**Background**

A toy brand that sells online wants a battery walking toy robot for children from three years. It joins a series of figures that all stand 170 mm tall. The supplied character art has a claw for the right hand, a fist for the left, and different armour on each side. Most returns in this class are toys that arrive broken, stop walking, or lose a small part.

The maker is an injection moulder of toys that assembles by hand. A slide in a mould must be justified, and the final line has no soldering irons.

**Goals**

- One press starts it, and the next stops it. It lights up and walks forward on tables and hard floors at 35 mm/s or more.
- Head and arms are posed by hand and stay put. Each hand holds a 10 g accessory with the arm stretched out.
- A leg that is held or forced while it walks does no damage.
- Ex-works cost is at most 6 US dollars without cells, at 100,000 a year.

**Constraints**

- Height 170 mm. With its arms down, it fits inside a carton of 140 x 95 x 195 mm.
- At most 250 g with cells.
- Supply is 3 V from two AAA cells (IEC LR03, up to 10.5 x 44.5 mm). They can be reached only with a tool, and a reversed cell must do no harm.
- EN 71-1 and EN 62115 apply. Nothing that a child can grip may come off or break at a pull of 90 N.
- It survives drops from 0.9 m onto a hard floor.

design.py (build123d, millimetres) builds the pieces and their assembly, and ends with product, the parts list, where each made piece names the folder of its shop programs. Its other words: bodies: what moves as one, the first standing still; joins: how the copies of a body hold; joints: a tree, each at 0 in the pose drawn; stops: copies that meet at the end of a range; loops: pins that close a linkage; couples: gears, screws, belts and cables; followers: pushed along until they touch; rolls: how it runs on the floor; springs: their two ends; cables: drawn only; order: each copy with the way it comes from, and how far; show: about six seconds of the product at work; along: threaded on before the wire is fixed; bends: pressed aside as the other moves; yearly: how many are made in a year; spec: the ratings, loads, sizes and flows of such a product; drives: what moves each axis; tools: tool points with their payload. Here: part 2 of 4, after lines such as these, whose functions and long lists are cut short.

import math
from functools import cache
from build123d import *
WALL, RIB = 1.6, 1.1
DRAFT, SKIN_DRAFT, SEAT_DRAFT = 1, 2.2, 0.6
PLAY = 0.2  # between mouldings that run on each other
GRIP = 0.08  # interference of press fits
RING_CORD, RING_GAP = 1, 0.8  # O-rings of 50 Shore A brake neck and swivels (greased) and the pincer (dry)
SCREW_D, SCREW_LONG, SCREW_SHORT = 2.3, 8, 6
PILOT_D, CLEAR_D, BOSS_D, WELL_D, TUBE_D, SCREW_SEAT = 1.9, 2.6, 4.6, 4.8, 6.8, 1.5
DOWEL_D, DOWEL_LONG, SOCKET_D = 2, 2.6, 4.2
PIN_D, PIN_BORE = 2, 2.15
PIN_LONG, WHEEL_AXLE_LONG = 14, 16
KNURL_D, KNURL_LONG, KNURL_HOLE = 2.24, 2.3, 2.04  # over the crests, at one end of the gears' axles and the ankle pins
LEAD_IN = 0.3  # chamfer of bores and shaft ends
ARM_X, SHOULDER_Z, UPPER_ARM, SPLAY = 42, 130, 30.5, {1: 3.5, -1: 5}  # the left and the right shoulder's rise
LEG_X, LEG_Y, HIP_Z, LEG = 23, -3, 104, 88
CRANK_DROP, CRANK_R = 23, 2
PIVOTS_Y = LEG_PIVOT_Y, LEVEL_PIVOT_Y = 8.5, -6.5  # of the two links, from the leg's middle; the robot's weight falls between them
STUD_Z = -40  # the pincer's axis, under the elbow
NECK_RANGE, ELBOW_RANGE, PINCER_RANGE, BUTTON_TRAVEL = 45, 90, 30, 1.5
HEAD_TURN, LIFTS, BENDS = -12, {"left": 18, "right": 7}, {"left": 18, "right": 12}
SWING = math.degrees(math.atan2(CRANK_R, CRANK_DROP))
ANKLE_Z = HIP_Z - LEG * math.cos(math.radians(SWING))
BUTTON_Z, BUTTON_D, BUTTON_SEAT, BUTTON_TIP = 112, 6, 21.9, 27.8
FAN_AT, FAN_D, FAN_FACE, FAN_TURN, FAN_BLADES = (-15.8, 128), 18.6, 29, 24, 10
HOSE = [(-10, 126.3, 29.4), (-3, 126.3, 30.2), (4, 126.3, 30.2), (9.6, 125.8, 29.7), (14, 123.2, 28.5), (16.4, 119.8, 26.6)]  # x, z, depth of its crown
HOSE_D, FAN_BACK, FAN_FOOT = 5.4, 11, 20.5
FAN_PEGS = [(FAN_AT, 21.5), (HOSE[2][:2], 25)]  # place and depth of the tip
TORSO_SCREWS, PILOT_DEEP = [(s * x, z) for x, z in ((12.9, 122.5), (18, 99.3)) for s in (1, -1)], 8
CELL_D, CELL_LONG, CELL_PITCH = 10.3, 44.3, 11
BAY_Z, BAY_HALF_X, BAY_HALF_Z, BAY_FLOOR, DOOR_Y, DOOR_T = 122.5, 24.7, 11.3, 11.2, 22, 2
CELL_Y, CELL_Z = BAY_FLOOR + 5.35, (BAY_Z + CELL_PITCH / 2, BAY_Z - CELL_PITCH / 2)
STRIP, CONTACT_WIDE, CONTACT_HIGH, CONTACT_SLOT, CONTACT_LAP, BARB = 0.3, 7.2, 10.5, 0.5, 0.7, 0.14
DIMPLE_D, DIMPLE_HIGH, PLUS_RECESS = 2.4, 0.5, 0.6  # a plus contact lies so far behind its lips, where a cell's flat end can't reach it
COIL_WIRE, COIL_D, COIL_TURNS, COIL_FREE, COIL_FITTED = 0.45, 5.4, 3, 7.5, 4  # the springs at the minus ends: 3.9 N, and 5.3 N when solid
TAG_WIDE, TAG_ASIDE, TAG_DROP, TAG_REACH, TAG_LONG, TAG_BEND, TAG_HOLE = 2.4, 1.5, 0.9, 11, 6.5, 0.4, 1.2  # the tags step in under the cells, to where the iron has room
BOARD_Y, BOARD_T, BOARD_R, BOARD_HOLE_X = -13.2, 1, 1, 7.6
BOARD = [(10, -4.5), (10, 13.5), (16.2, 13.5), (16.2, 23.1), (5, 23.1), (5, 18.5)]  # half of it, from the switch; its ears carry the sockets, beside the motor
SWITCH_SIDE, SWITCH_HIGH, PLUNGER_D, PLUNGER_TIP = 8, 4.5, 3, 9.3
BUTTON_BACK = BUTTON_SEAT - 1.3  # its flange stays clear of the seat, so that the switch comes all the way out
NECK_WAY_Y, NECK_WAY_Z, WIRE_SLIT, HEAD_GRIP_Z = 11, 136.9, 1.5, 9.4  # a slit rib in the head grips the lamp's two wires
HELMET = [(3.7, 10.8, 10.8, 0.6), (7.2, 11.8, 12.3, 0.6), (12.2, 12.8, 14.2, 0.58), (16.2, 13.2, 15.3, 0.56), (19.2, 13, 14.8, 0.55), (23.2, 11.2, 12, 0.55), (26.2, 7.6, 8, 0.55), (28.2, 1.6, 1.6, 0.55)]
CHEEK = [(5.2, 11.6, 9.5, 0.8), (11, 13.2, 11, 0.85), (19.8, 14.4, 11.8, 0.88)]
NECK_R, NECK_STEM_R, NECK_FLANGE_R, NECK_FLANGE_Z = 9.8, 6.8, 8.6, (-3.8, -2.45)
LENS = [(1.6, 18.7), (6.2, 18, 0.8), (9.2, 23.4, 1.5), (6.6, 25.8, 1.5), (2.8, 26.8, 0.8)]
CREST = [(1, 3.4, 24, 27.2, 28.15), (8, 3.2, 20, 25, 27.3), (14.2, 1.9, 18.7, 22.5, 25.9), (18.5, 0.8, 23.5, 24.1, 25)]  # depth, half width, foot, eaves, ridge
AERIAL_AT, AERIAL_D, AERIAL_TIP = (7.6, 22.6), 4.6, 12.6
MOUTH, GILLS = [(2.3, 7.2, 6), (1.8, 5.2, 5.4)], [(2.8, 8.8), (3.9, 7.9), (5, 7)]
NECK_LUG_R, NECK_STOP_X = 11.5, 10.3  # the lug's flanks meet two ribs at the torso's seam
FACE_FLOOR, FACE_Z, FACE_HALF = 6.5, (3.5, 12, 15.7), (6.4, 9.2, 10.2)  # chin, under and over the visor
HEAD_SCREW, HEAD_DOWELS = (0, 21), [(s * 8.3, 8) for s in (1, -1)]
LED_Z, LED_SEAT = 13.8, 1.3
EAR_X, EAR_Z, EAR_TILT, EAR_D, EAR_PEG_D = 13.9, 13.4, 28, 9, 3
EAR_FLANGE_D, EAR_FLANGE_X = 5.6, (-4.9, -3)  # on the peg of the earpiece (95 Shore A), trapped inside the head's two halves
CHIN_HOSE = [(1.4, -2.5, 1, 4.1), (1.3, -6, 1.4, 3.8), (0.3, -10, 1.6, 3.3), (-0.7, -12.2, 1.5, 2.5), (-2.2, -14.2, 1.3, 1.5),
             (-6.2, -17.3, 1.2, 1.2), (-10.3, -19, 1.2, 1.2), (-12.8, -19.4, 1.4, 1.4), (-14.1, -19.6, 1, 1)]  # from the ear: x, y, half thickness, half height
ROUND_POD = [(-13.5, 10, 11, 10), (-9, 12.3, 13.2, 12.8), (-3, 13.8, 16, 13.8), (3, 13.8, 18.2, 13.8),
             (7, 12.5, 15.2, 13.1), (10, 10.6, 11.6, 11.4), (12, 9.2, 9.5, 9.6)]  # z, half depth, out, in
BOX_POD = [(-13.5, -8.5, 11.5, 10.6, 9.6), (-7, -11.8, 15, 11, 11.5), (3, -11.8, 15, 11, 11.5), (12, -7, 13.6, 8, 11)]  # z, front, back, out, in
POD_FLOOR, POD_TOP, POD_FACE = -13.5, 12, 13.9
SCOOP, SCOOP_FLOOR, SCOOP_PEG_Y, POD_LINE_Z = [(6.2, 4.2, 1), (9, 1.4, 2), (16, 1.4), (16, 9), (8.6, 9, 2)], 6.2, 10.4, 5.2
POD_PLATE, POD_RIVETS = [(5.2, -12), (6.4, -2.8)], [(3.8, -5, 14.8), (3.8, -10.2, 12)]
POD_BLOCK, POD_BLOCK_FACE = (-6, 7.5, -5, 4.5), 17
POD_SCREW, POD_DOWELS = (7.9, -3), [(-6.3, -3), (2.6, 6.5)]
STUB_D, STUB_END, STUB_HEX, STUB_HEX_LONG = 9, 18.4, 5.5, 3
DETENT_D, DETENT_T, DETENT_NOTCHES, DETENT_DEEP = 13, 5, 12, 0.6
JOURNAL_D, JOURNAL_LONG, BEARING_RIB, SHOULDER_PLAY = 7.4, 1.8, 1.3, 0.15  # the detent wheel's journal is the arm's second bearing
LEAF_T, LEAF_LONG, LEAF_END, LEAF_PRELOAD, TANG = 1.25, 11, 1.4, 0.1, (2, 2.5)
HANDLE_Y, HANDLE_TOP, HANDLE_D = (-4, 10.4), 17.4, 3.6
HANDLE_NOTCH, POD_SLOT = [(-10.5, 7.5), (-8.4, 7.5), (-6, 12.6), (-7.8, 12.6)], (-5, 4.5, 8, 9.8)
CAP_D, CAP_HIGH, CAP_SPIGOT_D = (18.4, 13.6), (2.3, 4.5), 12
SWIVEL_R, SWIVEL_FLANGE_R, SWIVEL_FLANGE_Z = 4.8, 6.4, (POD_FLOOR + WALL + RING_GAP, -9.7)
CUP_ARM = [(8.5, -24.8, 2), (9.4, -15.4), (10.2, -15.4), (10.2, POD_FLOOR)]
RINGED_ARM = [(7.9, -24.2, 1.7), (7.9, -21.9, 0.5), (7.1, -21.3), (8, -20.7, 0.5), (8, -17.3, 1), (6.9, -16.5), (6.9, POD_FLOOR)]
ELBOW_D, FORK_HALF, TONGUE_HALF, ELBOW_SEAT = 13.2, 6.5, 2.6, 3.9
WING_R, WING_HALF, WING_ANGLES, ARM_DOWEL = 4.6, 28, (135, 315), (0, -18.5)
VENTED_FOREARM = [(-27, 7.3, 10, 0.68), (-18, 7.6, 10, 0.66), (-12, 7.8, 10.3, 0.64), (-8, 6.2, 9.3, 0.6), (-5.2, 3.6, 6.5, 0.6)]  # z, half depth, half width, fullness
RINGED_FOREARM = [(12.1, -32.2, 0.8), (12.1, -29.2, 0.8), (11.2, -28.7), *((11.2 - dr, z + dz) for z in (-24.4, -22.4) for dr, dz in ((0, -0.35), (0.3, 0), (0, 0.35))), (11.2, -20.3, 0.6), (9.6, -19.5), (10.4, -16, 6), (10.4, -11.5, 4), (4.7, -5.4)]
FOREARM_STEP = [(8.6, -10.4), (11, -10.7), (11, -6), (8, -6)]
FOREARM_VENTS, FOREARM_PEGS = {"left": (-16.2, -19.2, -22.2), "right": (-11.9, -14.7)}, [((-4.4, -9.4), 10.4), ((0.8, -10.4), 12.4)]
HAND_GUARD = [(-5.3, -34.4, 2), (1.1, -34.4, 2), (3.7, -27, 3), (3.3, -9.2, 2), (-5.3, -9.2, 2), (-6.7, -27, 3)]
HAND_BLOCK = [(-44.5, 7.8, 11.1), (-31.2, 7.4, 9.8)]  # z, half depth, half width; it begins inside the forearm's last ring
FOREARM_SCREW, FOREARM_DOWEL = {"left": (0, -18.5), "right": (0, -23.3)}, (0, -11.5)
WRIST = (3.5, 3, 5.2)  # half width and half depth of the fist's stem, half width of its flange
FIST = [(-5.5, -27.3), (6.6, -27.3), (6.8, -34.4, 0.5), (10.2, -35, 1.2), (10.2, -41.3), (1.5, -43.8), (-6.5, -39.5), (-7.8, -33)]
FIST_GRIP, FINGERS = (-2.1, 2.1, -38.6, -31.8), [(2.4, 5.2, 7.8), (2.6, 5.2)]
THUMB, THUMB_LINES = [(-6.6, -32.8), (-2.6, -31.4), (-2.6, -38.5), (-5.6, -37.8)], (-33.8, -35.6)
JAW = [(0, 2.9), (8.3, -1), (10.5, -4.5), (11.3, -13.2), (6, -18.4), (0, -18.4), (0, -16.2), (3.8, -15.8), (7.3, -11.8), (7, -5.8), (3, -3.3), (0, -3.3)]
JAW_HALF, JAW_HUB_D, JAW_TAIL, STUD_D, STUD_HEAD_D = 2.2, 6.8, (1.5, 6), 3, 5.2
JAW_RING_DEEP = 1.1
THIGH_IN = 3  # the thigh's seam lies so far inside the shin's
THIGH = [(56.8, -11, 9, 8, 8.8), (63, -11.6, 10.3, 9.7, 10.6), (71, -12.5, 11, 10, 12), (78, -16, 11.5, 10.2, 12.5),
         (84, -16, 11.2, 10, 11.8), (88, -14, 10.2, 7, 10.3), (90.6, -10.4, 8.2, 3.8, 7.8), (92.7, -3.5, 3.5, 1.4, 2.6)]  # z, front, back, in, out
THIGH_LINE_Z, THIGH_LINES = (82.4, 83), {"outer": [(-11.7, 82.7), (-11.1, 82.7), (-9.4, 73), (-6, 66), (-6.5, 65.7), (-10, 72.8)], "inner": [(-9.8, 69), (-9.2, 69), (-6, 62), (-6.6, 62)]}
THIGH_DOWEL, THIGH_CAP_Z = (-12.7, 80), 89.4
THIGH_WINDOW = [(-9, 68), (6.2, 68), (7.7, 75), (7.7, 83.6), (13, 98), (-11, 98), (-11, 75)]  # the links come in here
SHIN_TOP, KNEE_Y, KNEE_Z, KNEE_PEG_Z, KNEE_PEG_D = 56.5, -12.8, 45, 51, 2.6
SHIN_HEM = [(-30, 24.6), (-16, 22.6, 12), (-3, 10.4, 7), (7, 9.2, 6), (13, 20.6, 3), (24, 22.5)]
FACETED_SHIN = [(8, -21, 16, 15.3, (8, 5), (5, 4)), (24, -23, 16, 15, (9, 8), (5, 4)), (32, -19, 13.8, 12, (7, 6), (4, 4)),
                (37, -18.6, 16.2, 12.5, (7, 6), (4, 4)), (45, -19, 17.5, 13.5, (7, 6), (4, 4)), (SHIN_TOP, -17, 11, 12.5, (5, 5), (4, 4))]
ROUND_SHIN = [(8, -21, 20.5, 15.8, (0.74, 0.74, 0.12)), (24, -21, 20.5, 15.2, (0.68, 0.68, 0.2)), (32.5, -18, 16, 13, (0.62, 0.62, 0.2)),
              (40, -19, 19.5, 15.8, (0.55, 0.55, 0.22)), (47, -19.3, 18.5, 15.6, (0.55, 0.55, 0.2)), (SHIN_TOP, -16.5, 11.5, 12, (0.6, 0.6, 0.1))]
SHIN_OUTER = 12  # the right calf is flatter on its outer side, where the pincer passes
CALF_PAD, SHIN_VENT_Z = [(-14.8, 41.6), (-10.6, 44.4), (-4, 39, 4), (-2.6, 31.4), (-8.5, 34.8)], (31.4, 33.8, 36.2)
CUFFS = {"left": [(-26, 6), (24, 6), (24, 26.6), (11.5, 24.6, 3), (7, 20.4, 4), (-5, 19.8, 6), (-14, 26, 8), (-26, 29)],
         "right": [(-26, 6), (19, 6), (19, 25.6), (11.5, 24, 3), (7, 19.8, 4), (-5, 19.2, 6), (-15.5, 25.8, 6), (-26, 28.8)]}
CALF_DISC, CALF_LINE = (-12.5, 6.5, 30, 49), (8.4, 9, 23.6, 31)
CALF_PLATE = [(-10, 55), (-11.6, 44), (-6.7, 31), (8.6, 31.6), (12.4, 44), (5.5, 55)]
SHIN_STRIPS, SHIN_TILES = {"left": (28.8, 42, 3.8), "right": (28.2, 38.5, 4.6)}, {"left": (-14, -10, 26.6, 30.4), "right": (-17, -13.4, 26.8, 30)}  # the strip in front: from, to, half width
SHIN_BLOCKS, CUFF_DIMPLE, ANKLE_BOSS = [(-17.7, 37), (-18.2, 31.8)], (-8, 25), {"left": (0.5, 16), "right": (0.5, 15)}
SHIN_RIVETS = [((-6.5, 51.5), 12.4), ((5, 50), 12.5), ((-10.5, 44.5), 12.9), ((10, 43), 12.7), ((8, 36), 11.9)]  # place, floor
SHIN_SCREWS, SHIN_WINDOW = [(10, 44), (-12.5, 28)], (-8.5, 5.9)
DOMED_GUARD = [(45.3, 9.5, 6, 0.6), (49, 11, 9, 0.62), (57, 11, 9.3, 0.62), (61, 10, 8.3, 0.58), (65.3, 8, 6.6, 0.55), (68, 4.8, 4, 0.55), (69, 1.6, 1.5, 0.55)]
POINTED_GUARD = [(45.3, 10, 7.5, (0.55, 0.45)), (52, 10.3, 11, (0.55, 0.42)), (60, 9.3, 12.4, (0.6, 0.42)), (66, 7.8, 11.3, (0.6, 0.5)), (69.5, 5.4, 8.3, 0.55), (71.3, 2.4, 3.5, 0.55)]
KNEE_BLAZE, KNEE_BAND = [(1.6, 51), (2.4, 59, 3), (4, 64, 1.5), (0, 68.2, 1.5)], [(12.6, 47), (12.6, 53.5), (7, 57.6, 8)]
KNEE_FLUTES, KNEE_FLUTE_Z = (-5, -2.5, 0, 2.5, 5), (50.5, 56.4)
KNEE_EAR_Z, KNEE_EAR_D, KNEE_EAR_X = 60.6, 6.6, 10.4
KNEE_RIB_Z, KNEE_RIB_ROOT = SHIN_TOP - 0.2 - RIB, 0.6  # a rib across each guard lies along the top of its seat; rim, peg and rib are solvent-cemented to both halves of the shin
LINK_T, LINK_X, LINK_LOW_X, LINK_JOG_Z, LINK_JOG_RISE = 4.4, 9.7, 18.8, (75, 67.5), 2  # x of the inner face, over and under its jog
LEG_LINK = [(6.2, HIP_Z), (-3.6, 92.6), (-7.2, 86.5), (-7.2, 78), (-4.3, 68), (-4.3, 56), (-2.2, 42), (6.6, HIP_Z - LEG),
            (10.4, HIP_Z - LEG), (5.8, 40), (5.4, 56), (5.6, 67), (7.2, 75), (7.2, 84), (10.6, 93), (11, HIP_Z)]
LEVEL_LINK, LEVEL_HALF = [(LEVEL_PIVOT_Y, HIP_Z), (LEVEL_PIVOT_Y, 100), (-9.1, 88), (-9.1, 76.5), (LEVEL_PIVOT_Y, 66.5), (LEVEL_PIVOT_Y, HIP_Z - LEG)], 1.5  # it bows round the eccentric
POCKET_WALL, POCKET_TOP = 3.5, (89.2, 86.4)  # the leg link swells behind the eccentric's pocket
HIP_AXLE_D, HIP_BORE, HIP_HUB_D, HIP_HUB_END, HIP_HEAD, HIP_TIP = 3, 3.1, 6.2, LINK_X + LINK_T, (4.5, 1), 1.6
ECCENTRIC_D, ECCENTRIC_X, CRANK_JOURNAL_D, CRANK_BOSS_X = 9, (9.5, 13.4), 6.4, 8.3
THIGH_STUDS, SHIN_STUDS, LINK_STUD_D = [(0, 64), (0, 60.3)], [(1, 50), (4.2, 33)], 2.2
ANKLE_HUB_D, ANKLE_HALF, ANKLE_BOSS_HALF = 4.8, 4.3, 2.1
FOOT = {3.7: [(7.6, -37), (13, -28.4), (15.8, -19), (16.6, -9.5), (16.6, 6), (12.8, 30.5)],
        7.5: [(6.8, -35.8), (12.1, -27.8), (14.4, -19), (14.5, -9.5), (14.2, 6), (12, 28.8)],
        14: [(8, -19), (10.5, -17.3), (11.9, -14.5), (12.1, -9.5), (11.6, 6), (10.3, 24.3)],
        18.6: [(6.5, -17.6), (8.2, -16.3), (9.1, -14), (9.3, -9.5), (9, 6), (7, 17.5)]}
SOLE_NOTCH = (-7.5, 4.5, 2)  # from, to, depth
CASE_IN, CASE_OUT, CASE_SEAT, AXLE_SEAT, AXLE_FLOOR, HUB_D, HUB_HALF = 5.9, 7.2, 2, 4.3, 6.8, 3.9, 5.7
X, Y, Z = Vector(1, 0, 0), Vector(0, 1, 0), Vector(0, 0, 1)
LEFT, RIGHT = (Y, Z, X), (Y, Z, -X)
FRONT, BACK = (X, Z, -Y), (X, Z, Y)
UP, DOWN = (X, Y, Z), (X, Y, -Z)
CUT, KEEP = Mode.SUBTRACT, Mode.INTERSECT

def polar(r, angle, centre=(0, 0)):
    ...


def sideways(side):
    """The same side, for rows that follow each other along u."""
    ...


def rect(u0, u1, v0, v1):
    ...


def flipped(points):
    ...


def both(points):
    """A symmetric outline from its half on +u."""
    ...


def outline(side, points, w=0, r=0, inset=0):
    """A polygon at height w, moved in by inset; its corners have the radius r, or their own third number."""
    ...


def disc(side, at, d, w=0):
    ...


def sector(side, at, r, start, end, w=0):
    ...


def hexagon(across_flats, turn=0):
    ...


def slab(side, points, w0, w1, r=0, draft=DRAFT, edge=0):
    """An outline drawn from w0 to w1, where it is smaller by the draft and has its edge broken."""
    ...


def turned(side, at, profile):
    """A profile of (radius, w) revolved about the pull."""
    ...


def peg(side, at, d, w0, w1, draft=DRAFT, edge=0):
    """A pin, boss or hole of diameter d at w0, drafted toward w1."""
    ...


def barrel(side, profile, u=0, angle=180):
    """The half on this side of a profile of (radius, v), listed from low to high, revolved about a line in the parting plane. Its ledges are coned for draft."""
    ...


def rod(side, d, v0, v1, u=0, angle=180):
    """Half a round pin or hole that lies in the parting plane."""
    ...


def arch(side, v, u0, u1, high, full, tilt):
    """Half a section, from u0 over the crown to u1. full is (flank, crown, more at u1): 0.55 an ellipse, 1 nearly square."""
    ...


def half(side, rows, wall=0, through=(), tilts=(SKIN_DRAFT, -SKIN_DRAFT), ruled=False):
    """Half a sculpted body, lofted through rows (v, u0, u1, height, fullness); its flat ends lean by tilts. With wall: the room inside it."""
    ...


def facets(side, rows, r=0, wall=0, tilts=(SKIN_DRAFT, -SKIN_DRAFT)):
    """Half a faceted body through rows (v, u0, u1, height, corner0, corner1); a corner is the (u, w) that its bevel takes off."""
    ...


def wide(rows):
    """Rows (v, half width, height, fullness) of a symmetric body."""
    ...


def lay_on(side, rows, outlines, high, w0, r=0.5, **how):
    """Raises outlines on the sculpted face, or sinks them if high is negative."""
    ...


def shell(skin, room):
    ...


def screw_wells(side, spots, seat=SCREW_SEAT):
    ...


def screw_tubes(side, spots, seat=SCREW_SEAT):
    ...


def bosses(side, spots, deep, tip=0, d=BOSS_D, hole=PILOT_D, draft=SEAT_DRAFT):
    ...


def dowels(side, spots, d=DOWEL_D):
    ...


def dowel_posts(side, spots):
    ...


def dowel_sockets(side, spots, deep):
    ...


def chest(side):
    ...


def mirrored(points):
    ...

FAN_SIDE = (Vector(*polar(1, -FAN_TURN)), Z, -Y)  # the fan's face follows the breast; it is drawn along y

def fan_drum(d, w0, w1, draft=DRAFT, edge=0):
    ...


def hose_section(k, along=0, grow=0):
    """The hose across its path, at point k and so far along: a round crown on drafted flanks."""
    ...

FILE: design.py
@cache
def chest_fan_skin():
    with BuildPart() as skin:
        add(fan_drum(FAN_D + 0.9, FAN_BACK - 5, FAN_FACE, edge=0.45))
        loft([*(hose_section(k) for k in range(len(HOSE))), hose_section(len(HOSE) - 1, 1.3, -0.4), hose_section(len(HOSE) - 1, 2.2, -1.3)])
        add([Solid.make_loft([hose_section(k, along, grow).outer_wire() for along, grow in ((-1.4, -0.3), (-0.7, 0.5), (0.7, 0.5), (1.4, -0.3))], True) for k in (1, 3)])  # clips
        split(bisect_by=Plane.XZ.offset(FAN_FOOT))
        add(fan_drum(FAN_D - 3, FAN_FACE + 0.1, FAN_FACE - 1.8, 5), mode=CUT)
        blades = [[polar(r, 360 / FAN_BLADES * k + a) for r, a in ((2, -10), (8.3, 2), (8.3, 13), (2, 10))] for k in range(FAN_BLADES)]
        add([slab(FAN_SIDE, points, FAN_FACE - 2, FAN_FACE - 0.7, 0, 2).moved(Pos(FAN_AT[0], 0, FAN_AT[1])) for points in blades])
        add(fan_drum(6, FAN_FACE - 2.2, FAN_FACE - 0.1, 4))
        add(fan_drum(3.4, FAN_FACE, FAN_FACE - 0.8, 8), mode=CUT)
    return skin.part


@cache
def chest_fan_room():
    with BuildPart() as room:
        add(half(FRONT, chest(FRONT)).moved(Pos(0, -0.1, 0)))
        add(fan_drum(FAN_D - 2.6, FAN_BACK - 6, FAN_FACE - 3.4))
        add([peg(FRONT, at, DOWEL_D, deep, 32, 0) for at, deep in FAN_PEGS], mode=CUT)
    return room.part


def make_chest_fan():
    return shell(chest_fan_skin(), chest_fan_room())


def make_belly_button():
    """Along z, from its flange's back."""
    long, flange = BUTTON_TIP - BUTTON_BACK, 0.9
    with BuildPart() as button:
        add(turned(UP, (0, 0), [(0, 0), (4.1, 0), (4.1, flange), (BUTTON_D / 2 + 0.05, flange), (BUTTON_D / 2 - 0.05, long, 0.9), (0, long)]))
        socket = PLUNGER_TIP + BOARD_T - BOARD_Y - BUTTON_BACK
        extrude(outline(UP, hexagon(PLUNGER_D - GRIP)), socket, mode=CUT)  # its flats grip the round plunger
        add(peg(UP, (0, 0), 2, socket, long - WALL), mode=CUT)
    return button.part


def make_detent_wheel():
    """Along z, from the face that bears on the torso."""
    step, r = 360 / DETENT_NOTCHES, DETENT_D / 2
    with BuildPart() as wheel:
        extrude(outline(UP, [polar(radius, step * k + a) for k in range(DETENT_NOTCHES) for radius, a in ((r, -6), (r - DETENT_DEEP, -1.5), (r - DETENT_DEEP, 1.5), (r, 6))]), DETENT_T)
        add(peg(UP, (0, 0), JOURNAL_D, DETENT_T, DETENT_T + JOURNAL_LONG, 0, LEAD_IN))
        extrude(disc(UP, (0, 0), WELL_D, DETENT_T), JOURNAL_LONG, mode=CUT)
        extrude(outline(UP, hexagon(STUB_HEX + 0.1)), STUB_HEX_LONG, mode=CUT)
        extrude(disc(UP, (0, 0), CLEAR_D), DETENT_T, mode=CUT)
    return wheel.part


def make_detent_spring():
    """From the shoulder's axis: a leaf on a tang, with a nose that clicks into the wheel."""
    face, nose = -DETENT_D / 2 - 0.3, -DETENT_D / 2 + DETENT_DEEP + LEAF_PRELOAD
    back, low, end = face - LEAF_T, face - TANG[0], -LEAF_LONG - TANG[1]
    with BuildPart() as spring:
        leaf = [(end, face), (-0.85, face), (-0.15, nose), (0.15, nose), (0.85, face), (LEAF_END, face), (LEAF_END, back), (1.5 - LEAF_LONG, back), (-LEAF_LONG, low), (end, low)]
        extrude(outline(LEFT, leaf, -DETENT_T / 2), DETENT_T)
    return spring.part


def contact_outline(half_x, tail=()):
    """Of the plate, from the bay's floor up; tail is the x and the length of a tail under it."""
    barb = [(half_x, 1.2), (half_x + BARB, 2.2), (half_x + BARB, 2.6), (half_x, 2.7)]  # bites into the T-slot
    points = both([(half_x, 0, 0.3), *barb, (half_x, CONTACT_HIGH, 0.5)])
    if tail:
        x, long = tail
        points += [(x - TAG_WIDE / 2, 0), (x - TAG_WIDE / 2, -long), (x + TAG_WIDE / 2, -long), (x + TAG_WIDE / 2, 0)]
    return points


def dimple(x):
    """Pressed up where a cell's plus end meets the plate."""
    cone = lambda z: turned(UP, (x, CELL_Y - BAY_FLOOR), [(0, z), (DIMPLE_D / 2 + DIMPLE_HIGH, z), (DIMPLE_D / 2, z + DIMPLE_HIGH), (0, z + DIMPLE_HIGH)])
    add(cone(STRIP))
    add(cone(0), mode=CUT)


def solder_tag(x):
    """A tail that runs along under the cell, and then down into the torso."""
    foot, tag = -TAG_DROP - STRIP / 2, TAG_REACH + STRIP / 2
    with BuildPart() as tail:
        with BuildSketch(Plane.YZ.offset(x - TAG_WIDE / 2)):
            with BuildLine():
                FilletPolyline((0, STRIP / 2), (foot, STRIP / 2), (foot, tag), (-TAG_LONG, tag), radius=TAG_BEND + STRIP / 2)
            trace(line_width=STRIP)
        extrude(amount=TAG_WIDE, dir=X)
        extrude(disc(UP, (x, TAG_WIDE / 2 - TAG_LONG), TAG_HOLE, TAG_REACH), STRIP, mode=CUT)
    return tail.part


def make_plus_contact():
    """In xy, from the bay's floor up; the cell lies toward +z."""
    with BuildPart() as contact:
        extrude(outline(UP, contact_outline(CONTACT_WIDE / 2)), STRIP)
        dimple(0)
        add(solder_tag(-TAG_ASIDE))
    return contact.part


def make_minus_contact():
    with BuildPart() as contact:
        extrude(outline(UP, contact_outline(CONTACT_WIDE / 2)), STRIP)
        add(solder_tag(TAG_ASIDE))
    return contact.part


def make_bridge_contact():
    with BuildPart() as contact:
        extrude(outline(UP, contact_outline((CELL_PITCH + CONTACT_WIDE) / 2)), STRIP)
        dimple(-CELL_PITCH / 2)
    return contact.part


def make_cell_spring():
    with BuildPart() as spring:
        extrude(disc(UP, (0, 0), COIL_D), COIL_FITTED)
        extrude(disc(UP, (0, 0), COIL_D - 2 * COIL_WIRE), COIL_FITTED, mode=CUT)
    return spring.part


def make_board():
    """From the switch's centre, copper side up."""
    with BuildPart() as board:
        extrude(outline(UP, both(BOARD), 0, BOARD_R), BOARD_T)
        with Locations(*((s * BOARD_HOLE_X, 0, BOARD_T) for s in (1, -1))):
            Hole(CLEAR_D / 2)
    return board.part


# ---------------------------------------------------------------- head
def face_outline(grow=0):
    return both([(FACE_HALF[0] + grow, FACE_Z[0] - grow), (FACE_HALF[2] + grow, FACE_Z[2] + grow)])


@cache
def head_skin(side):
    flange_low, flange_high = NECK_FLANGE_Z
    with BuildPart() as skin:
        add(half(side, wide(HELMET)))
        if side is FRONT:
            lay_on(side, wide(HELMET), mirrored(LENS), 0.55, 2.5, 0.3)
            loft([outline(side, both([(u * 0.6, foot), (u, eaves), (u * 0.3, ridge)]), w) for w, u, foot, eaves, ridge in CREST], ruled=True)
        else:
            add(peg(side, AERIAL_AT, AERIAL_D, 3, AERIAL_TIP, edge=1))
        add(half(side, wide(CHEEK), tilts=(3, -20 if side is FRONT else -3)))
        add(barrel(side, [(NECK_FLANGE_R, flange_low), (NECK_FLANGE_R, flange_high), (NECK_STEM_R, flange_high), (NECK_STEM_R, 0), (NECK_R, 0), (NECK_R, 6)]))
        add(rod(sideways(side), EAR_PEG_D + 2.4, 11, EAR_X, EAR_Z))  # seat of the earpiece
        if side is FRONT:
            add(slab(side, face_outline(), FACE_FLOOR, 20, 0.4, -DRAFT), mode=CUT)
            lug = polar(NECK_STOP_X, NECK_RANGE)[0] + 0.05
            add(slab(side, rect(-lug, lug, flange_low + 0.1, flange_high - 0.15), 0, NECK_LUG_R + 1, 0, SEAT_DRAFT) & peg(UP, (0, 0), 2 * NECK_LUG_R, flange_low, 0, 0))
        else:
            screw_wells(side, [HEAD_SCREW])
            dowels(side, HEAD_DOWELS)
    return skin.part


@cache
def head_room(side):
    with BuildPart() as room:
        add(half(side, wide(HELMET), WALL))
        add(barrel(side, [(NECK_STEM_R - WALL, -5), (NECK_STEM_R - WALL, 1.9), (NECK_R - WALL, 1.9), (NECK_R - WALL, 7)]))
        add(rod(sideways(side), EAR_PEG_D + 0.1, 9, 17, EAR_Z))
        if side is FRONT:
            add(slab(side, face_outline(1.7), FACE_FLOOR - 1.4, 20, 1, -DRAFT), mode=CUT)
            bosses(side, [(0, LED_Z)], FACE_FLOOR + 1, LED_SEAT, 5.2, 3.2)  # takes a 3 mm LED
            bosses(side, [HEAD_SCREW], 11)
            dowel_sockets(side, HEAD_DOWELS, DOWEL_LONG + 0.6)
        else:
            add([slab(side, points, 6.3, 20, 0, -SEAT_DRAFT) for points in mirrored(rect(WIRE_SLIT / 2, 3.2, HEAD_GRIP_Z, HEAD_GRIP_Z + RIB))], mode=CUT)  # grip the lamp's wires
            screw_tubes(side, [HEAD_SCREW])
            dowel_posts(side, HEAD_DOWELS)
    return room.part


def make_head_front():
    return shell(head_skin(FRONT), head_room(FRONT))


def make_head_back():
    return shell(head_skin(BACK), head_room(BACK))


def make_visor():
    """From the floor of the face."""
    with BuildPart() as visor:
        add(half(FRONT, wide([(FACE_Z[1] + 0.05, FACE_HALF[1] - 0.15, 5.6, 0.62), (FACE_Z[2] - 0.1, FACE_HALF[2] - 0.2, 5.8, 0.62)]), tilts=(1, -1), ruled=True))
        add(peg(FRONT, (0, LED_Z), 1.8, 0, 2.6, 8), mode=CUT)  # spreads the light
    return visor.part


MASK = wide([(FACE_Z[0] + 0.1, FACE_HALF[0] - 0.2, 4.4, (0.5, 0.45)), (8, FACE_HALF[0] + 1.05, 5.4, (0.55, 0.45)), (FACE_Z[1] - 0.05, FACE_HALF[1] - 0.15, 5.9, (0.6, 0.55))])


@cache
def face_plate_skin():
    with BuildPart() as skin:
        add(half(FRONT, MASK))
        add([slab(FRONT, rect(-u, u, z, z + 1.3), 2, w, 0.3, 3) for u, z, w in MOUTH])
        lay_on(FRONT, MASK, [points for x, z in GILLS for points in mirrored([(x, z), (x + 0.6, z - 0.3), (x + 1.6, z + 1.9), (x + 1, z + 2.2)])], 0.35, 1.5, 0.2)
    return skin.part


def face_plate_room():
    return half(FRONT, MASK, 1.3)


def make_face_plate():
    return shell(face_plate_skin(), face_plate_room())


def make_earpiece():
    """From the ear's seat; the chin hose lies in xy."""
    with BuildPart() as earpiece:
        sections = []
        for k, (x, y, thick, high) in enumerate(CHIN_HOSE):
            way = Vector(*CHIN_HOSE[min(k + 1, len(CHIN_HOSE) - 1)][:2]) - Vector(*CHIN_HOSE[max(k - 1, 0)][:2])
            across = way.normalized().cross(Z)
            curves = [edge for pull in (Z, -Z) for edge in arch((across, way.normalized(), pull), 0, -thick, thick, high, (0.56, 0.56, 0), 0).edges() if edge.geom_type != GeomType.LINE]
            sections.append(Face(Wire(curves)).moved(Pos(x, y)))
        loft(sections)
        add(barrel(sideways(UP), [(EAR_D / 2, 0.05), (EAR_D / 2, 2.6, 1.5), (2.4, 2.75), (2.1, 3.1)], -2, 360))
        add(rod(sideways(UP), EAR_PEG_D, -3.4, 1, 0, 360))
        add(rod(sideways(UP), EAR_FLANGE_D, *EAR_FLANGE_X, 0, 360))
    return earpiece.part


# ---------------------------------------------------------------- arms
def shoulder_stub(side, arm):
    """The stub that runs in the torso, with the hexagon for the detent wheel."""
    end = STUB_END + STUB_HEX_LONG
    add(turned(side, (0, 0), [(0, 8), (5.3, 8), (5.2, POD_FACE), (STUB_D / 2 + 0.02, POD_FACE), (STUB_D / 2 - 0.03, STUB_END), (0, STUB_END)]))
    extrude(outline(side, hexagon(STUB_HEX, LIFTS[arm]), STUB_END), STUB_HEX_LONG)
    add(peg(side, (0, 0), PILOT_D, STUB_END + DETENT_T - SCREW_LONG - 0.7, end, 0), mode=CUT)
    screw_wells(side, [POD_SCREW])
    dowels(side, POD_DOWELS)


def pod_fittings(side, inner):
    add(rod(side, 2 * SWIVEL_R + PLAY, POD_FLOOR - 1, POD_FLOOR + 3))
    if inner:
        add(peg(side, (0, 0), 6.6, 6, POD_FACE - 1.1))
        screw_tubes(side, [POD_SCREW])
        dowel_posts(side, POD_DOWELS)
    else:
        bosses(side, [POD_SCREW], 8)
        dowel_sockets(side, POD_DOWELS, 5.5)


def round_pod(side):
    return [(z, -y, y, out if side is LEFT else inner, 0.6) for z, y, out, inner in ROUND_POD]


@cache
def left_shoulder_skin(side):
    rows = round_pod(side)
    with BuildPart() as skin:
        add(half(side, rows, tilts=(1, -1)))
        lay_on(side, rows, mirrored(rect(9.5, 15, POD_LINE_Z - 0.3, POD_LINE_Z + 0.3)), -0.35, -1, 0, tilts=(1, -1))
        if side is LEFT:
            for s in (1, -1):  # scoops, each with a peg
                add(slab(side, SCOOP if s > 0 else flipped(SCOOP), SCOOP_FLOOR, 25, 0, -4), mode=CUT)
                add(turned(side, (s * SCOOP_PEG_Y, POD_LINE_Z), [(0, 3), (2.35, 3), (2.2, 9.2), (1.6, 9.4), (1.5, 11.4, 0.9), (0, 11.4)]))
            lay_on(side, rows, [both(POD_PLATE)], 0.6, 7, 1, tilts=(1, -1))
            add([peg(side, (s * y, z), 1.3, w, 25, -8) for s in (1, -1) for y, z, w in POD_RIVETS], mode=CUT)
        else:
            shoulder_stub(side, "left")
    return skin.part


@cache
def left_shoulder_room(side):
    with BuildPart() as room:
        add(half(side, round_pod(side), WALL, tilts=(1, -1)))
        if side is LEFT:
            add([slab(side, points, 4.6, 25, 2, -4) for points in mirrored([(4.2, 3.7), (8.4, -0.2), (19, -0.2), (19, 12), (7.8, 12)])], mode=CUT)
        add(rod(side, CAP_SPIGOT_D + 0.1, POD_TOP - 3, POD_TOP + 1))
        pod_fittings(side, side is RIGHT)
    return room.part


def box_pod(side, wall=0):
    rows = [(z + wall * {0: 1, 3: -1}.get(k, 0) - 0.2 * wall * (k == 2), front, back, inner if side is LEFT else out, (1.6, 1.6), (8, 7) if k == 3 and side is LEFT else (3, 3))
            for k, (z, front, back, out, inner) in enumerate(BOX_POD)]
    return facets(side, rows, 0.9, wall, (1, -1))

@cache
def right_shoulder_skin(side):
    with BuildPart() as skin:
        add(box_pod(side))
        add([slab(side, [(y + s * a, z) for a, z in ((0.9, -8.6), (-0.9, -11.6), (-2, -11), (-0.2, -8))], 0, 6, 0, 2) for s, y in ((-1, -10.7), (1, 13.8))])  # plates under the front and back
        if side is RIGHT:
            add(slab(side, rect(*POD_BLOCK), 8, POD_BLOCK_FACE, 1, 2, 0.6))
        else:
            add(slab(side, rect(*POD_SLOT), BOX_POD[-1][4] - 0.5, 14, 0.6, -4), mode=CUT)
            shoulder_stub(side, "right")
    return skin.part


@cache
def right_shoulder_room(side):
    with BuildPart() as room:
        add(box_pod(side, WALL))
        if side is RIGHT:
            add(slab(side, rect(*(c + s * WALL for c, s in zip(POD_BLOCK, (1, -1, 1, -1)))), 8, POD_BLOCK_FACE - WALL, 0.5, 2))
        add([rod(side, HANDLE_D + 0.1, POD_TOP - 3, POD_TOP + 1, y) for y in HANDLE_Y])
        add([barrel(side, [(HANDLE_D / 2 + 1, POD_TOP - WALL - 1.5), (HANDLE_D / 2 + 1, POD_TOP - WALL + 0.1)], y) for y in HANDLE_Y])
        add(slab(side, HANDLE_NOTCH, -1, 3, 0, 10))
        pod_fittings(side, side is LEFT)
    return room.part


def make_left_shoulder_outer():
    return shell(left_shoulder_skin(LEFT), left_shoulder_room(LEFT))


def make_left_shoulder_inner():
    return shell(left_shoulder_skin(RIGHT), left_shoulder_room(RIGHT))


def make_right_shoulder_outer():
    return shell(right_shoulder_skin(RIGHT), right_shoulder_room(RIGHT))


def make_right_shoulder_inner():
    return shell(right_shoulder_skin(LEFT), right_shoulder_room(LEFT))


def make_loop_handle():
    foot = POD_TOP - WALL - 0.1
    with BuildPart() as handle:
        with BuildLine(Plane.YZ):
            FilletPolyline((HANDLE_Y[0], foot - 0.5), (HANDLE_Y[0], HANDLE_TOP), (HANDLE_Y[1], HANDLE_TOP), (HANDLE_Y[1], foot - 0.5), radius=2.2)
        with BuildSketch(Plane.XY.offset(foot - 0.5)):
            with Locations((0, HANDLE_Y[0])):
                Circle(HANDLE_D / 2)
        sweep()
        add([rod(LEFT, HANDLE_D + 1.6, foot - 1.2, foot, y, 360) for y in HANDLE_Y])  # flanges
    return handle.part


def make_shoulder_cap():
    """From the top of the pod."""
    (low_r, high_r), (step, top), spigot = (d / 2 for d in CAP_D), CAP_HIGH, CAP_SPIGOT_D / 2
    with BuildPart() as cap:
        add(turned(UP, (0, 0), [(0, top), (high_r - 0.1, top, 1.3), (high_r, step), (low_r - 0.1, step, 1.5), (low_r, 0), (spigot, 0), (spigot, -WALL), (spigot - 1.2, -WALL), (spigot - 1.3, top - WALL), (0, top - WALL)]))
    return cap.part


def elbow_boss(side):
    """The boss on which the tongue turns, with the two wings that stop it."""
    elbow, root, tip = (0, -UPPER_ARM), TONGUE_HALF + 0.2, 0.4 - TONGUE_HALF
    wings = [sector(side, elbow, WING_R, a - WING_HALF, a + WING_HALF, root) for a in WING_ANGLES]
    wings = [face if face.normal_at().dot(side[2]) < 0 else -face for face in wings]
    return peg(side, elbow, BOSS_D, root, tip, SEAT_DRAFT, 0.3) + [Solid.extrude_taper(face, side[2] * (tip + 0.4 - root), SEAT_DRAFT) for face in wings]


@cache
def upper_arm_skin(arm, side):
    inner, elbow = (side is RIGHT) == (arm == "left"), (0, -UPPER_ARM)
    body, (flange_low, flange_high) = CUP_ARM if arm == "left" else RINGED_ARM, SWIVEL_FLANGE_Z
    with BuildPart() as skin:
        add(barrel(side, [*body, (SWIVEL_R, body[-1][1]), (SWIVEL_R, flange_low), (SWIVEL_FLANGE_R, flange_low), (SWIVEL_FLANGE_R, flange_high)]))
        add([peg(side, elbow, ELBOW_D, 0, FORK_HALF, edge=0.7), slab(side, rect(-4.2, 4.2, 2 - UPPER_ARM, 7.5 - UPPER_ARM), 0, FORK_HALF - 0.6, 0.5)])
        add(turned(side, elbow, [(4.1, FORK_HALF), (4.3, FORK_HALF - 0.5), (4.8, FORK_HALF - 0.5), (5, FORK_HALF)]), mode=CUT)  # ring on the cheek
        if inner:
            screw_wells(side, [elbow], ELBOW_SEAT)
            dowels(side, [ARM_DOWEL])
        else:
            add(elbow_boss(side))
    return skin.part


@cache
def upper_arm_room(arm, side):
    inner, elbow = (side is RIGHT) == (arm == "left"), (0, -UPPER_ARM)
    bore = 7.4 if arm == "left" else 5.5
    with BuildPart() as room:
        add(peg(side, elbow, ELBOW_D + 0.3, 0, TONGUE_HALF, 0))  # the fork's gap
        add(barrel(side, [(bore - 0.4, -22.3), (bore, -15.6), (SWIVEL_R - WALL, -15.6), (SWIVEL_R - WALL, -9)]))
        if inner:
            add(peg(side, elbow, CLEAR_D, 1, 5, 0))
            dowel_posts(side, [ARM_DOWEL])
        else:
            add(elbow_boss(side), mode=CUT)
            add(peg(side, elbow, PILOT_D, -3, FORK_HALF - 1.4, SEAT_DRAFT))
            dowel_sockets(side, [ARM_DOWEL], 5)
    return room.part


def make_left_upper_arm_outer():
    return shell(upper_arm_skin("left", LEFT), upper_arm_room("left", LEFT))


def make_left_upper_arm_inner():
    return shell(upper_arm_skin("left", RIGHT), upper_arm_room("left", RIGHT))


def make_right_upper_arm_outer():
    return shell(upper_arm_skin("right", RIGHT), upper_arm_room("right", RIGHT))


def make_right_upper_arm_inner():
    return shell(upper_arm_skin("right", LEFT), upper_arm_room("right", LEFT))


def elbow_tongue(side, arm, inner):
    """Half the tongue that the fork grips, with the windows in which the wings of the boss run."""
    add(peg(side, (0, 0), ELBOW_D + 0.6, TONGUE_HALF, 20, -DRAFT), mode=CUT)
    extrude(disc(side, (0, 0), ELBOW_D - 0.5), TONGUE_HALF)
    add(peg(side, (0, 0), BOSS_D + PLAY, 0, 4, 0), mode=CUT)
    for a in WING_ANGLES:
        extrude(sector(side, (0, 0), WING_R + PLAY, a - WING_HALF, a + WING_HALF + ELBOW_RANGE), TONGUE_HALF, side[2], mode=CUT)
    if inner:
        screw_wells(side, [FOREARM_SCREW[arm]])
        dowels(side, [FOREARM_DOWEL])


def forearm_fittings(side, arm, inner):
    add(peg(side, (0, 0), ELBOW_D + 3.2, -1, 20, -DRAFT), mode=CUT)
    if inner:
        screw_tubes(side, [FOREARM_SCREW[arm]])
        dowel_posts(side, [FOREARM_DOWEL])
    else:
        bosses(side, [FOREARM_SCREW[arm]], 8.3)
        dowel_sockets(side, [FOREARM_DOWEL], 7)


@cache
def left_forearm_skin(side):
    rows = wide(VENTED_FOREARM)
    with BuildPart() as skin:
        add(half(side, rows, tilts=(1, -1)))
        if side is LEFT:
            lay_on(side, rows, [points for z in FOREARM_VENTS["left"] for points in mirrored(rect(5, 9, z - 0.7, z + 0.7))], -0.6, 3.5, 0.3, tilts=(1, -1))  # vents
            add(slab(side, HAND_GUARD, 0, 11, 0, 3, 0.8))
            add([peg(side, at, 4.2, 1, w, 2, 1) for at, w in FOREARM_PEGS])
        else:
            lay_on(side, rows, [rect(-6.5, 6.5, -15.8, -9)], 0.7, 5, 1.5, tilts=(1, -1))  # pad
        elbow_tongue(side, "left", side is RIGHT)
    return skin.part


@cache
def left_forearm_room(side):
    with BuildPart() as room:
        add(half(side, wide(VENTED_FOREARM), WALL, tilts=(1, -1)))
        add(slab(side, rect(-WRIST[1] - 0.15, WRIST[1] + 0.15, -29, -24), 0, WRIST[0] + 0.1, 0))
        add(slab(side, rect(-9, 6, -37, VENTED_FOREARM[0][0] - 0.02), -1, 8.2, 0, SEAT_DRAFT))  # under the guard
        forearm_fittings(side, "left", side is RIGHT)
    return room.part


def hand_block(side, wall=0):
    return facets(side, [(z + wall, -y, y, x, (3.2, 4.5), (3.2, 4.5)) for z, y, x in HAND_BLOCK], 1, wall, (1, -1))


@cache
def right_forearm_skin(side):
    with BuildPart() as skin:
        add(barrel(side, RINGED_FOREARM))
        add(turned(UP, (0, 0), FOREARM_STEP), mode=CUT)
        add(hand_block(side))
        add([slab(side, points, 0, 4.6, 0.5, 2) for points in mirrored([(4, -46), (8.5, -46), (8.1, -33), (4, -33)])])  # tongues that carry the stud
        if side is LEFT:
            add([slab(side, points, 3.6, 14, 0.2, -4) - barrel(side, [(9.7, -17), (9.7, -8)]) for z in FOREARM_VENTS["right"] for points in mirrored(rect(6.6, 11, z - 0.5, z + 0.5))], mode=CUT)  # vents
        elbow_tongue(side, "right", side is LEFT)
    return skin.part


@cache
def right_forearm_room(side):
    slot, (tail_x, tail_z) = JAW_HALF + 0.15, JAW_TAIL
    swung = tail_x * math.cos(math.radians(PINCER_RANGE)) + tail_z * math.sin(math.radians(PINCER_RANGE))
    with BuildPart() as room:
        add(barrel(side, [(9.6, -30.6), (9.6, -21.5), (8, -20.5), (8.8, -16, 5), (8.8, -12.2, 3), (4, -7)]))
        add(hand_block(side, WALL))
        add([slab(side, points, -1, 14, 0, -SEAT_DRAFT) for points in mirrored(rect(slot + 0.1, slot + 0.1 + RIB, -45, STUD_Z + 3.5))], mode=CUT)  # walls beside the jaws
        add(slab(side, rect(-slot - 0.15, slot + 0.15, -48, STUD_Z + (3.3 if side is RIGHT else -2)), 0, 14, 0, SEAT_DRAFT))
        stops = [(-slot, -0.15, tail_x), (-0.5, slot, swung)] if side is LEFT else [(-slot, slot, tail_x)]
        add([slab(side, rect(y0, y1, STUD_Z + 3.9, STUD_Z + tail_z - 0.3), tip + 0.03, 14, 0, -SEAT_DRAFT) for y0, y1, tip in stops], mode=CUT)  # hold and stop the jaws' tails
        add(rod(sideways(side), STUD_D + 0.1, -10, 6.6, STUD_Z))
        forearm_fittings(side, "right", side is LEFT)
    return room.part


def make_left_forearm_outer():
    return shell(left_forearm_skin(LEFT), left_forearm_room(LEFT))


def make_left_forearm_inner():
    return shell(left_forearm_skin(RIGHT), left_forearm_room(RIGHT))


def make_right_forearm_outer():
    return shell(right_forearm_skin(RIGHT), right_forearm_room(RIGHT))


def make_right_forearm_inner():
    return shell(right_forearm_skin(LEFT), right_forearm_room(LEFT))


def fist_layer(back):
    """The fist's outline, with the fingers drawn back by so much."""
    return [(x + back * (1 if x < 0 else -0.4), z + back * (1 if z < -36 else -0.3), *r) for x, z, *r in FIST]


@cache
def fist_skin():
    stem, deep, flange = WRIST
    tee = both([(stem, -28), (stem, -25.2), (flange, -25.2), (flange, -23.9)])
    with BuildPart() as skin:
        for side, fingers in zip((FRONT, BACK), FINGERS):  # the fingers are stepped, not grooved
            for k, w in enumerate(fingers):
                add(slab(side, fist_layer(0.7 * k), 0, w, 2.2, 2, 0.8))
            extrude(outline(side, tee), deep - 0.05)
        add(slab(FRONT, THUMB, 1, 9, 0.8, 2, 0.5))
        add([slab(FRONT, rect(-8, -2, z - 0.25, z + 0.25), 8.5, 9.2, 0, -15) for z in THUMB_LINES], mode=CUT)
        add(slab(FRONT, rect(*FIST_GRIP), 5, 10, 0.5, -DRAFT), mode=CUT)
    return skin.part


@cache
def fist_room():
    with BuildPart() as room:  # cored from behind
        add(slab(FRONT, [(-3.6, -30), (4.4, -30), (4.6, -36.4), (7, -37), (7, -39.2), (1.6, -40.7), (-4, -37.8), (-4.8, -33.4)], -6, 5.5, 0.8))
        add(slab(FRONT, rect(-2, 2, -31, -25.3), -6, 1.3, 0.5))
    return room.part


def make_fist():
    return shell(fist_skin(), fist_room())


def make_pincer_jaw():
    """From the stud; two of them lap at their hubs."""
    with BuildPart() as jaw:
        extrude([outline(FRONT, JAW), outline(BACK, JAW)], JAW_HALF)
        extrude(disc(BACK, (0, 0), JAW_HUB_D + 0.6), JAW_HALF, mode=CUT)
        extrude([disc(FRONT, (0, 0), JAW_HUB_D), outline(FRONT, rect(-JAW_TAIL[0], JAW_TAIL[0], 0, JAW_TAIL[1]))], JAW_HALF)
        extrude(disc(FRONT, (0, 0), STUD_D + 0.1), JAW_HALF, mode=CUT)
        extrude(disc(FRONT, (0, 0), STUD_D + 2 * RING_GAP), JAW_RING_DEEP, mode=CUT)  # seat of the O-ring
    return jaw.part


def make_wrist_stud():
    head = 8.45
    with BuildPart() as stud:
        add(turned(FRONT, (0, 0), [(0, -6.3), (STUD_D / 2 - 0.5, -6.3), (STUD_D / 2, -5.3), (STUD_D / 2, head), (STUD_HEAD_D / 2, head), (STUD_HEAD_D / 2 - 0.1, head + 2, 1.8), (0, head + 2)]))
    return stud.part


# ---------------------------------------------------------------- legs
def thigh(inner):
    return [(z, front, back, deep_in if inner else deep_out, 0.75 if inner else 0.6) for z, front, back, deep_in, deep_out in THIGH]


@cache
def thigh_skin(side, inner):
    rows = thigh(inner)
    with BuildPart() as skin:
        add(half(side, rows, tilts=(1, -2)))
        lay_on(side, rows, [rect(-17, -10.5 if inner else 13, *THIGH_LINE_Z)], -0.35, -1, 0, tilts=(1, -2))  # panel lines
        lay_on(side, rows, [THIGH_LINES["inner" if inner else "outer"]], -0.35, 2, 0, tilts=(1, -2))
        if inner:
            add(slab(side, rect(-20, 20, THIGH_CAP_Z - 0.1, 100), -1, 14, 0, -DRAFT), mode=CUT)
            dowels(side, [THIGH_DOWEL])
        else:  # the whole crown is on the outer half, so that the inner one can pass the links
            add(half(RIGHT, thigh(True), tilts=(1, -2)) & slab(RIGHT, rect(-20, 20, THIGH_CAP_Z, 100), -1, 14))
    return skin.part


@cache
def thigh_room(side, inner):
    with BuildPart() as room:
        add(half(side, thigh(inner), WALL, ("low",), (1, -2)))
        if inner:
            add(slab(side, THIGH_WINDOW, 0, 14, 1))
            dowel_posts(side, [THIGH_DOWEL])
        else:
            add(slab(side, rect(-20, 20, THIGH_CAP_Z, 100), -1, 14, 0, -DRAFT), mode=CUT)
            dowel_sockets(side, [THIGH_DOWEL], 4.5)
        inside_seam = LEG_X - THIGH_IN - LINK_LOW_X
        bosses(side, THIGH_STUDS, 6.6, inside_seam if inner else LINK_T - inside_seam, SOCKET_D, LINK_STUD_D + 0.15)
    return room.part


def make_left_thigh_outer():
    return shell(thigh_skin(LEFT, False), thigh_room(LEFT, False))


def make_left_thigh_inner():
    return shell(thigh_skin(RIGHT, True), thigh_room(RIGHT, True))


def make_right_thigh_outer():
    with BuildPart() as part:
        add(make_left_thigh_outer())
        mirror(about=Plane.YZ, mode=Mode.REPLACE)
    return part.part


def make_right_thigh_inner():
    with BuildPart() as part:
        add(make_left_thigh_inner())
        mirror(about=Plane.YZ, mode=Mode.REPLACE)
    return part.part


def faceted_shin(side, wall=0):
    rows = [(z - wall * (z == SHIN_TOP) - wall * (z < 10), front, back, min(half_x, SHIN_OUTER) if side is RIGHT and z > 30 else half_x, *corners) for z, front, back, half_x, *corners in FACETED_SHIN]
    return facets(side, rows, 1.6, wall, (1, -1))


@cache
def shin_skin(leg, side):
    how, (low, high, strip_half) = dict(tilts=(1, -1)), SHIN_STRIPS[leg]
    strip = slab(side, rect(-26, -14, low, high), 0, strip_half, 0, 3)
    with BuildPart() as skin:
        if leg == "left":
            add(half(side, ROUND_SHIN, **how))
            lay_on(side, ROUND_SHIN, [rect(*CALF_DISC)], 0.5, 8, 9.4, **how)
            lay_on(side, ROUND_SHIN, [CALF_PAD], 1, 8, 0.6, **how)
            lay_on(side, ROUND_SHIN, [rect(*SHIN_TILES[leg])], 0.45, 7, 0.4, **how)
            lay_on(side, ROUND_SHIN, [rect(*CALF_LINE)], -0.35, 7, 0, **how)
            add(half(side, ROUND_SHIN, -0.5, **how) & strip)
            lay_on(side, ROUND_SHIN, [CUFFS[leg]], 0.6, 0, 0, **how)
            lay_on(side, ROUND_SHIN, [rect(-22, -13.5, z, z + 1.1) for z in SHIN_VENT_Z], -0.5, 5.5, 0.2, **how)
            add(peg(side, ANKLE_BOSS[leg], 8, 14, 16.6, 8, 0.4))
        else:
            add(faceted_shin(side))
            add([slab(side, rect(y, y + 4.4, z - 1.5, z + 1.5), 5.2, 8.8, 0.4, 2) for y, z in SHIN_BLOCKS])
            raised = [strip, slab(side, CUFFS[leg], 0, 20, 0), slab(side, rect(*SHIN_TILES[leg]), 6, 20, 0.4), *([slab(side, CALF_PLATE, 9, 20, 1.5)] if side is LEFT else [])]
            add([solid & faceted_shin(side, -0.6) for solid in raised])
            add(peg(side, ANKLE_BOSS[leg], 8, 14, 16.3, 8, 0.4))
            add([peg(side, at, 1.6, min(w, SHIN_OUTER - 0.5) if side is RIGHT else w, 20, -10) for at, w in SHIN_RIVETS], mode=CUT)
            add(peg(side, CUFF_DIMPLE, 2.2, 14, 20, -8), mode=CUT)
        add(peg(side, ANKLE_BOSS[leg], 4.6, 15.8, 20, -20), mode=CUT)
        add(slab(side, [*SHIN_HEM, (24, 0), (-30, 0)], 0, 20, 0, -2.5), mode=CUT)
        add(slab(side, rect(-30, KNEE_Y, KNEE_Z, 70), 0, 20, 0, -SEAT_DRAFT), mode=CUT)  # seat of the knee guard
        if side is RIGHT:
            screw_wells(side, SHIN_SCREWS)
    return skin.part


@cache
def shin_room(leg, side):
    inner = (side is RIGHT) == (leg == "left")
    with BuildPart() as room:
        add(half(side, ROUND_SHIN, WALL, ("low",), (1, -1)) if leg == "left" else faceted_shin(side, WALL))
        add(slab(side, rect(-30, KNEE_Y + WALL, KNEE_Z - WALL, 70), -1, 20, 0, -SEAT_DRAFT), mode=CUT)
        add(rod(sideways(side), KNEE_PEG_D + 0.1, KNEE_Y - 1, KNEE_Y + 3, KNEE_PEG_Z))
        add(slab(side, rect(*SHIN_WINDOW, SHIN_TOP - 3, SHIN_TOP + 1), 0, (LEG_X - LINK_LOW_X if inner else LINK_LOW_X + LINK_T - LEG_X) + 0.5, 0))
        bosses(side, SHIN_STUDS, 8.6, ANKLE_HALF, SOCKET_D, LINK_STUD_D + 0.2)
        if side is RIGHT:
            screw_tubes(side, SHIN_SCREWS)
        else:
            bosses(side, SHIN_SCREWS, PILOT_DEEP)
    return room.part


def make_left_shin_outer():
    return shell(shin_skin("left", LEFT), shin_room("left", LEFT))


def make_left_shin_inner():
    return shell(shin_skin("left", RIGHT), shin_room("left", RIGHT))


def make_right_shin_outer():
    return shell(shin_skin("right", RIGHT), shin_room("right", RIGHT))


def make_right_shin_inner():
    return shell(shin_skin("right", LEFT), shin_room("right", LEFT))


def knee_dimples():
    return [peg(side, (-2.7, KNEE_EAR_Z), 2.8, KNEE_EAR_X - 1, 40, -2) for side in (LEFT, RIGHT)]


@cache
def knee_guard_skin(leg):
    """From its seat on the shin."""
    rows = wide(POINTED_GUARD if leg == "left" else DOMED_GUARD)
    with BuildPart() as skin:
        add(half(FRONT, rows))
        if leg == "left":
            lay_on(FRONT, rows, [both(KNEE_BLAZE)], 0.5, 6, 0.8)
        else:
            lay_on(FRONT, rows, [both(KNEE_BAND)], 1, 0, 0)
            floor = half(FRONT, rows, -0.6)
            add([slab(FRONT, rect(x - 0.3, x + 0.3, *KNEE_FLUTE_Z), 6, 14, 0, -DRAFT) - floor for x in KNEE_FLUTES], mode=CUT)
        ear = [(x, KNEE_EAR_Z - KNEE_EAR_D / 2, KNEE_EAR_Z + KNEE_EAR_D / 2, KNEE_EAR_D - 0.6, (0.85, 0.62)) for x in (-KNEE_EAR_X, KNEE_EAR_X)]
        add(half(sideways(FRONT), ear, ruled=True))
        add(peg(FRONT, (0, KNEE_PEG_Z), KNEE_PEG_D, 0, -2, 0, 0.4))
    return skin.part


@cache
def knee_guard_room(leg):
    with BuildPart() as room:
        add(half(FRONT, wide(POINTED_GUARD if leg == "left" else DOMED_GUARD), WALL))
        add(slab(FRONT, rect(-15, 15, KNEE_RIB_Z, KNEE_RIB_Z + RIB), -1, 20, 0, -SEAT_DRAFT), mode=CUT)
        fillet([edge for edge in room.edges() if edge.center().Y < -WALL and abs(edge.center().Z - KNEE_RIB_Z) < 2 * RIB], KNEE_RIB_ROOT)
        add(peg(FRONT, (0, KNEE_PEG_Z), KNEE_PEG_D + 0.4, -1, 20, -SEAT_DRAFT), mode=CUT)
    return room.part


def knee_guard(leg):
    with BuildPart() as guard:
        add(shell(knee_guard_skin(leg), knee_guard_room(leg)))
        add(knee_dimples(), mode=CUT)
    return guard.part


def make_left_knee_guard():
    return knee_guard("left")


def make_right_knee_guard():
    return knee_guard("right")


def link_faces():
    """The inner and the outer face of a link as (x, z): it leaves the gear case close in and steps out into the thigh."""
    inner = [(LINK_X, 130), (LINK_X, LINK_JOG_Z[0]), (LINK_LOW_X, LINK_JOG_Z[1]), (LINK_LOW_X, -10)]
    return inner, [(x + LINK_T, z + LINK_JOG_RISE) for x, z in inner]


def link_blank(profile, pivot_y, outer):
    """A stepped bar with a hub at the hip and one at the ankle; x is from the robot's middle, y from the leg's."""
    inner, _ = link_faces()
    add(slab(LEFT, profile, LINK_X - 1, LEG_X + 1, 0, SEAT_DRAFT))
    extrude(outline(FRONT, [*inner, *reversed(outer)], -15), 30, mode=KEEP)
    add([peg(LEFT, (pivot_y, HIP_Z), HIP_HUB_D, LINK_X, w, SEAT_DRAFT) for w in (CASE_OUT + 0.1, HIP_HUB_END)])
    add(peg(LEFT, (pivot_y, HIP_Z - LEG), ANKLE_HUB_D, LINK_LOW_X, LEG_X + ANKLE_HALF - 0.1, SEAT_DRAFT))


def link_bores(pivot_y):
    """The hip's bore, and the ankle's, which is drafted both ways from its middle."""
    r, mouth = HIP_BORE / 2, CASE_OUT + 0.1
    hip = turned(LEFT, (pivot_y, HIP_Z), [(0, mouth), (r + LEAD_IN, mouth), (r, mouth + LEAD_IN), (r, 20), (0, 20)])
    return [hip, *(peg(LEFT, (pivot_y, HIP_Z - LEG), PIN_D + 0.1, LEG_X, LEG_X + s * 6, -SEAT_DRAFT) for s in (-1, 1))]


def eccentric_pocket():
    """It lies so that the leg swings as far ahead as behind."""
    y, z = LEG_PIVOT_Y * (1 - math.cos(math.radians(SWING))), HIP_Z - CRANK_DROP
    r = (ECCENTRIC_D + PLAY) / 2
    long = r + CRANK_R + 0.5
    return slab(LEFT, rect(y - r, y + r, z - long - 2.5, z + long), ECCENTRIC_X[0], ECCENTRIC_X[1] + 0.3, r - 0.1, SEAT_DRAFT)


@cache
def leg_link_skin():
    middle, swell = LINK_LOW_X + LINK_T / 2, ECCENTRIC_X[1] + 0.3 + POCKET_WALL
    top, _, foot, end = link_faces()[1]
    with BuildPart() as skin:
        link_blank(LEG_LINK, LEG_PIVOT_Y, [top, (HIP_HUB_END, POCKET_TOP[0]), (swell, POCKET_TOP[1]), (swell, LINK_JOG_Z[0]), foot, end])
        add([peg(LEFT, at, 3.8, middle, LEG_X + ANKLE_HALF, SEAT_DRAFT) for at in SHIN_STUDS])
        studs = [(at, middle, LINK_T / 2 + 2.8) for at in THIGH_STUDS] + [(at, LEG_X, 7.2) for at in SHIN_STUDS]
        add([peg(LEFT, at, LINK_STUD_D, middle, centre + s * long, 0, 0.4) for at, centre, long in studs for s in (1, -1)])
    return skin.part


@cache
def levelling_link_skin():
    with BuildPart() as skin:
        link_blank([(y + s * LEVEL_HALF, z) for s in (1, -1) for y, z in LEVEL_LINK[::s]], LEVEL_PIVOT_Y, link_faces()[1])
    return skin.part


def make_left_leg_link():
    return shell(leg_link_skin(), [*link_bores(LEG_PIVOT_Y), eccentric_pocket()])


def make_left_levelling_link():
    return shell(levelling_link_skin(), link_bores(LEVEL_PIVOT_Y))


def make_right_leg_link():
    with BuildPart() as part:
        add(make_left_leg_link())
        mirror(about=Plane.YZ, mode=Mode.REPLACE)
    return part.part


def make_right_levelling_link():
    with BuildPart() as part:
        add(make_left_levelling_link())
        mirror(about=Plane.YZ, mode=Mode.REPLACE)
    return part.part


# ---------------------------------------------------------------- feet
FOOT_SEAM = min(FOOT)


def ankle_holes():
    """Both ankle pins go in from one side, freely as far as the near cheek, which grips the knurl, and stop on the floor of the far one."""
    bore, way, end = KNURL_HOLE / 2, KNURL_D / 2 + 0.1, PIN_LONG / 2
    return [turned(RIGHT, (y, ANKLE_Z), [(0, -end), (bore, -end), (bore, end), (way, end + LEAD_IN), (way, 45), (0, 45)]) for y in PIVOTS_Y]


def notches(z0, z1, deeper=0, draft=-DRAFT):
    y0, y1, deep = SOLE_NOTCH
    x = FOOT[FOOT_SEAM][3][0] - deep - deeper
    return [slab(UP, points, z0, z1, 0.4, draft) for points in mirrored([(x, y0 + 1.2 - deeper), (x + 4, y0 - 1.2 - deeper), (x + 4, y1 + 1.2 + deeper), (x, y1 - 1.2 + deeper)])]
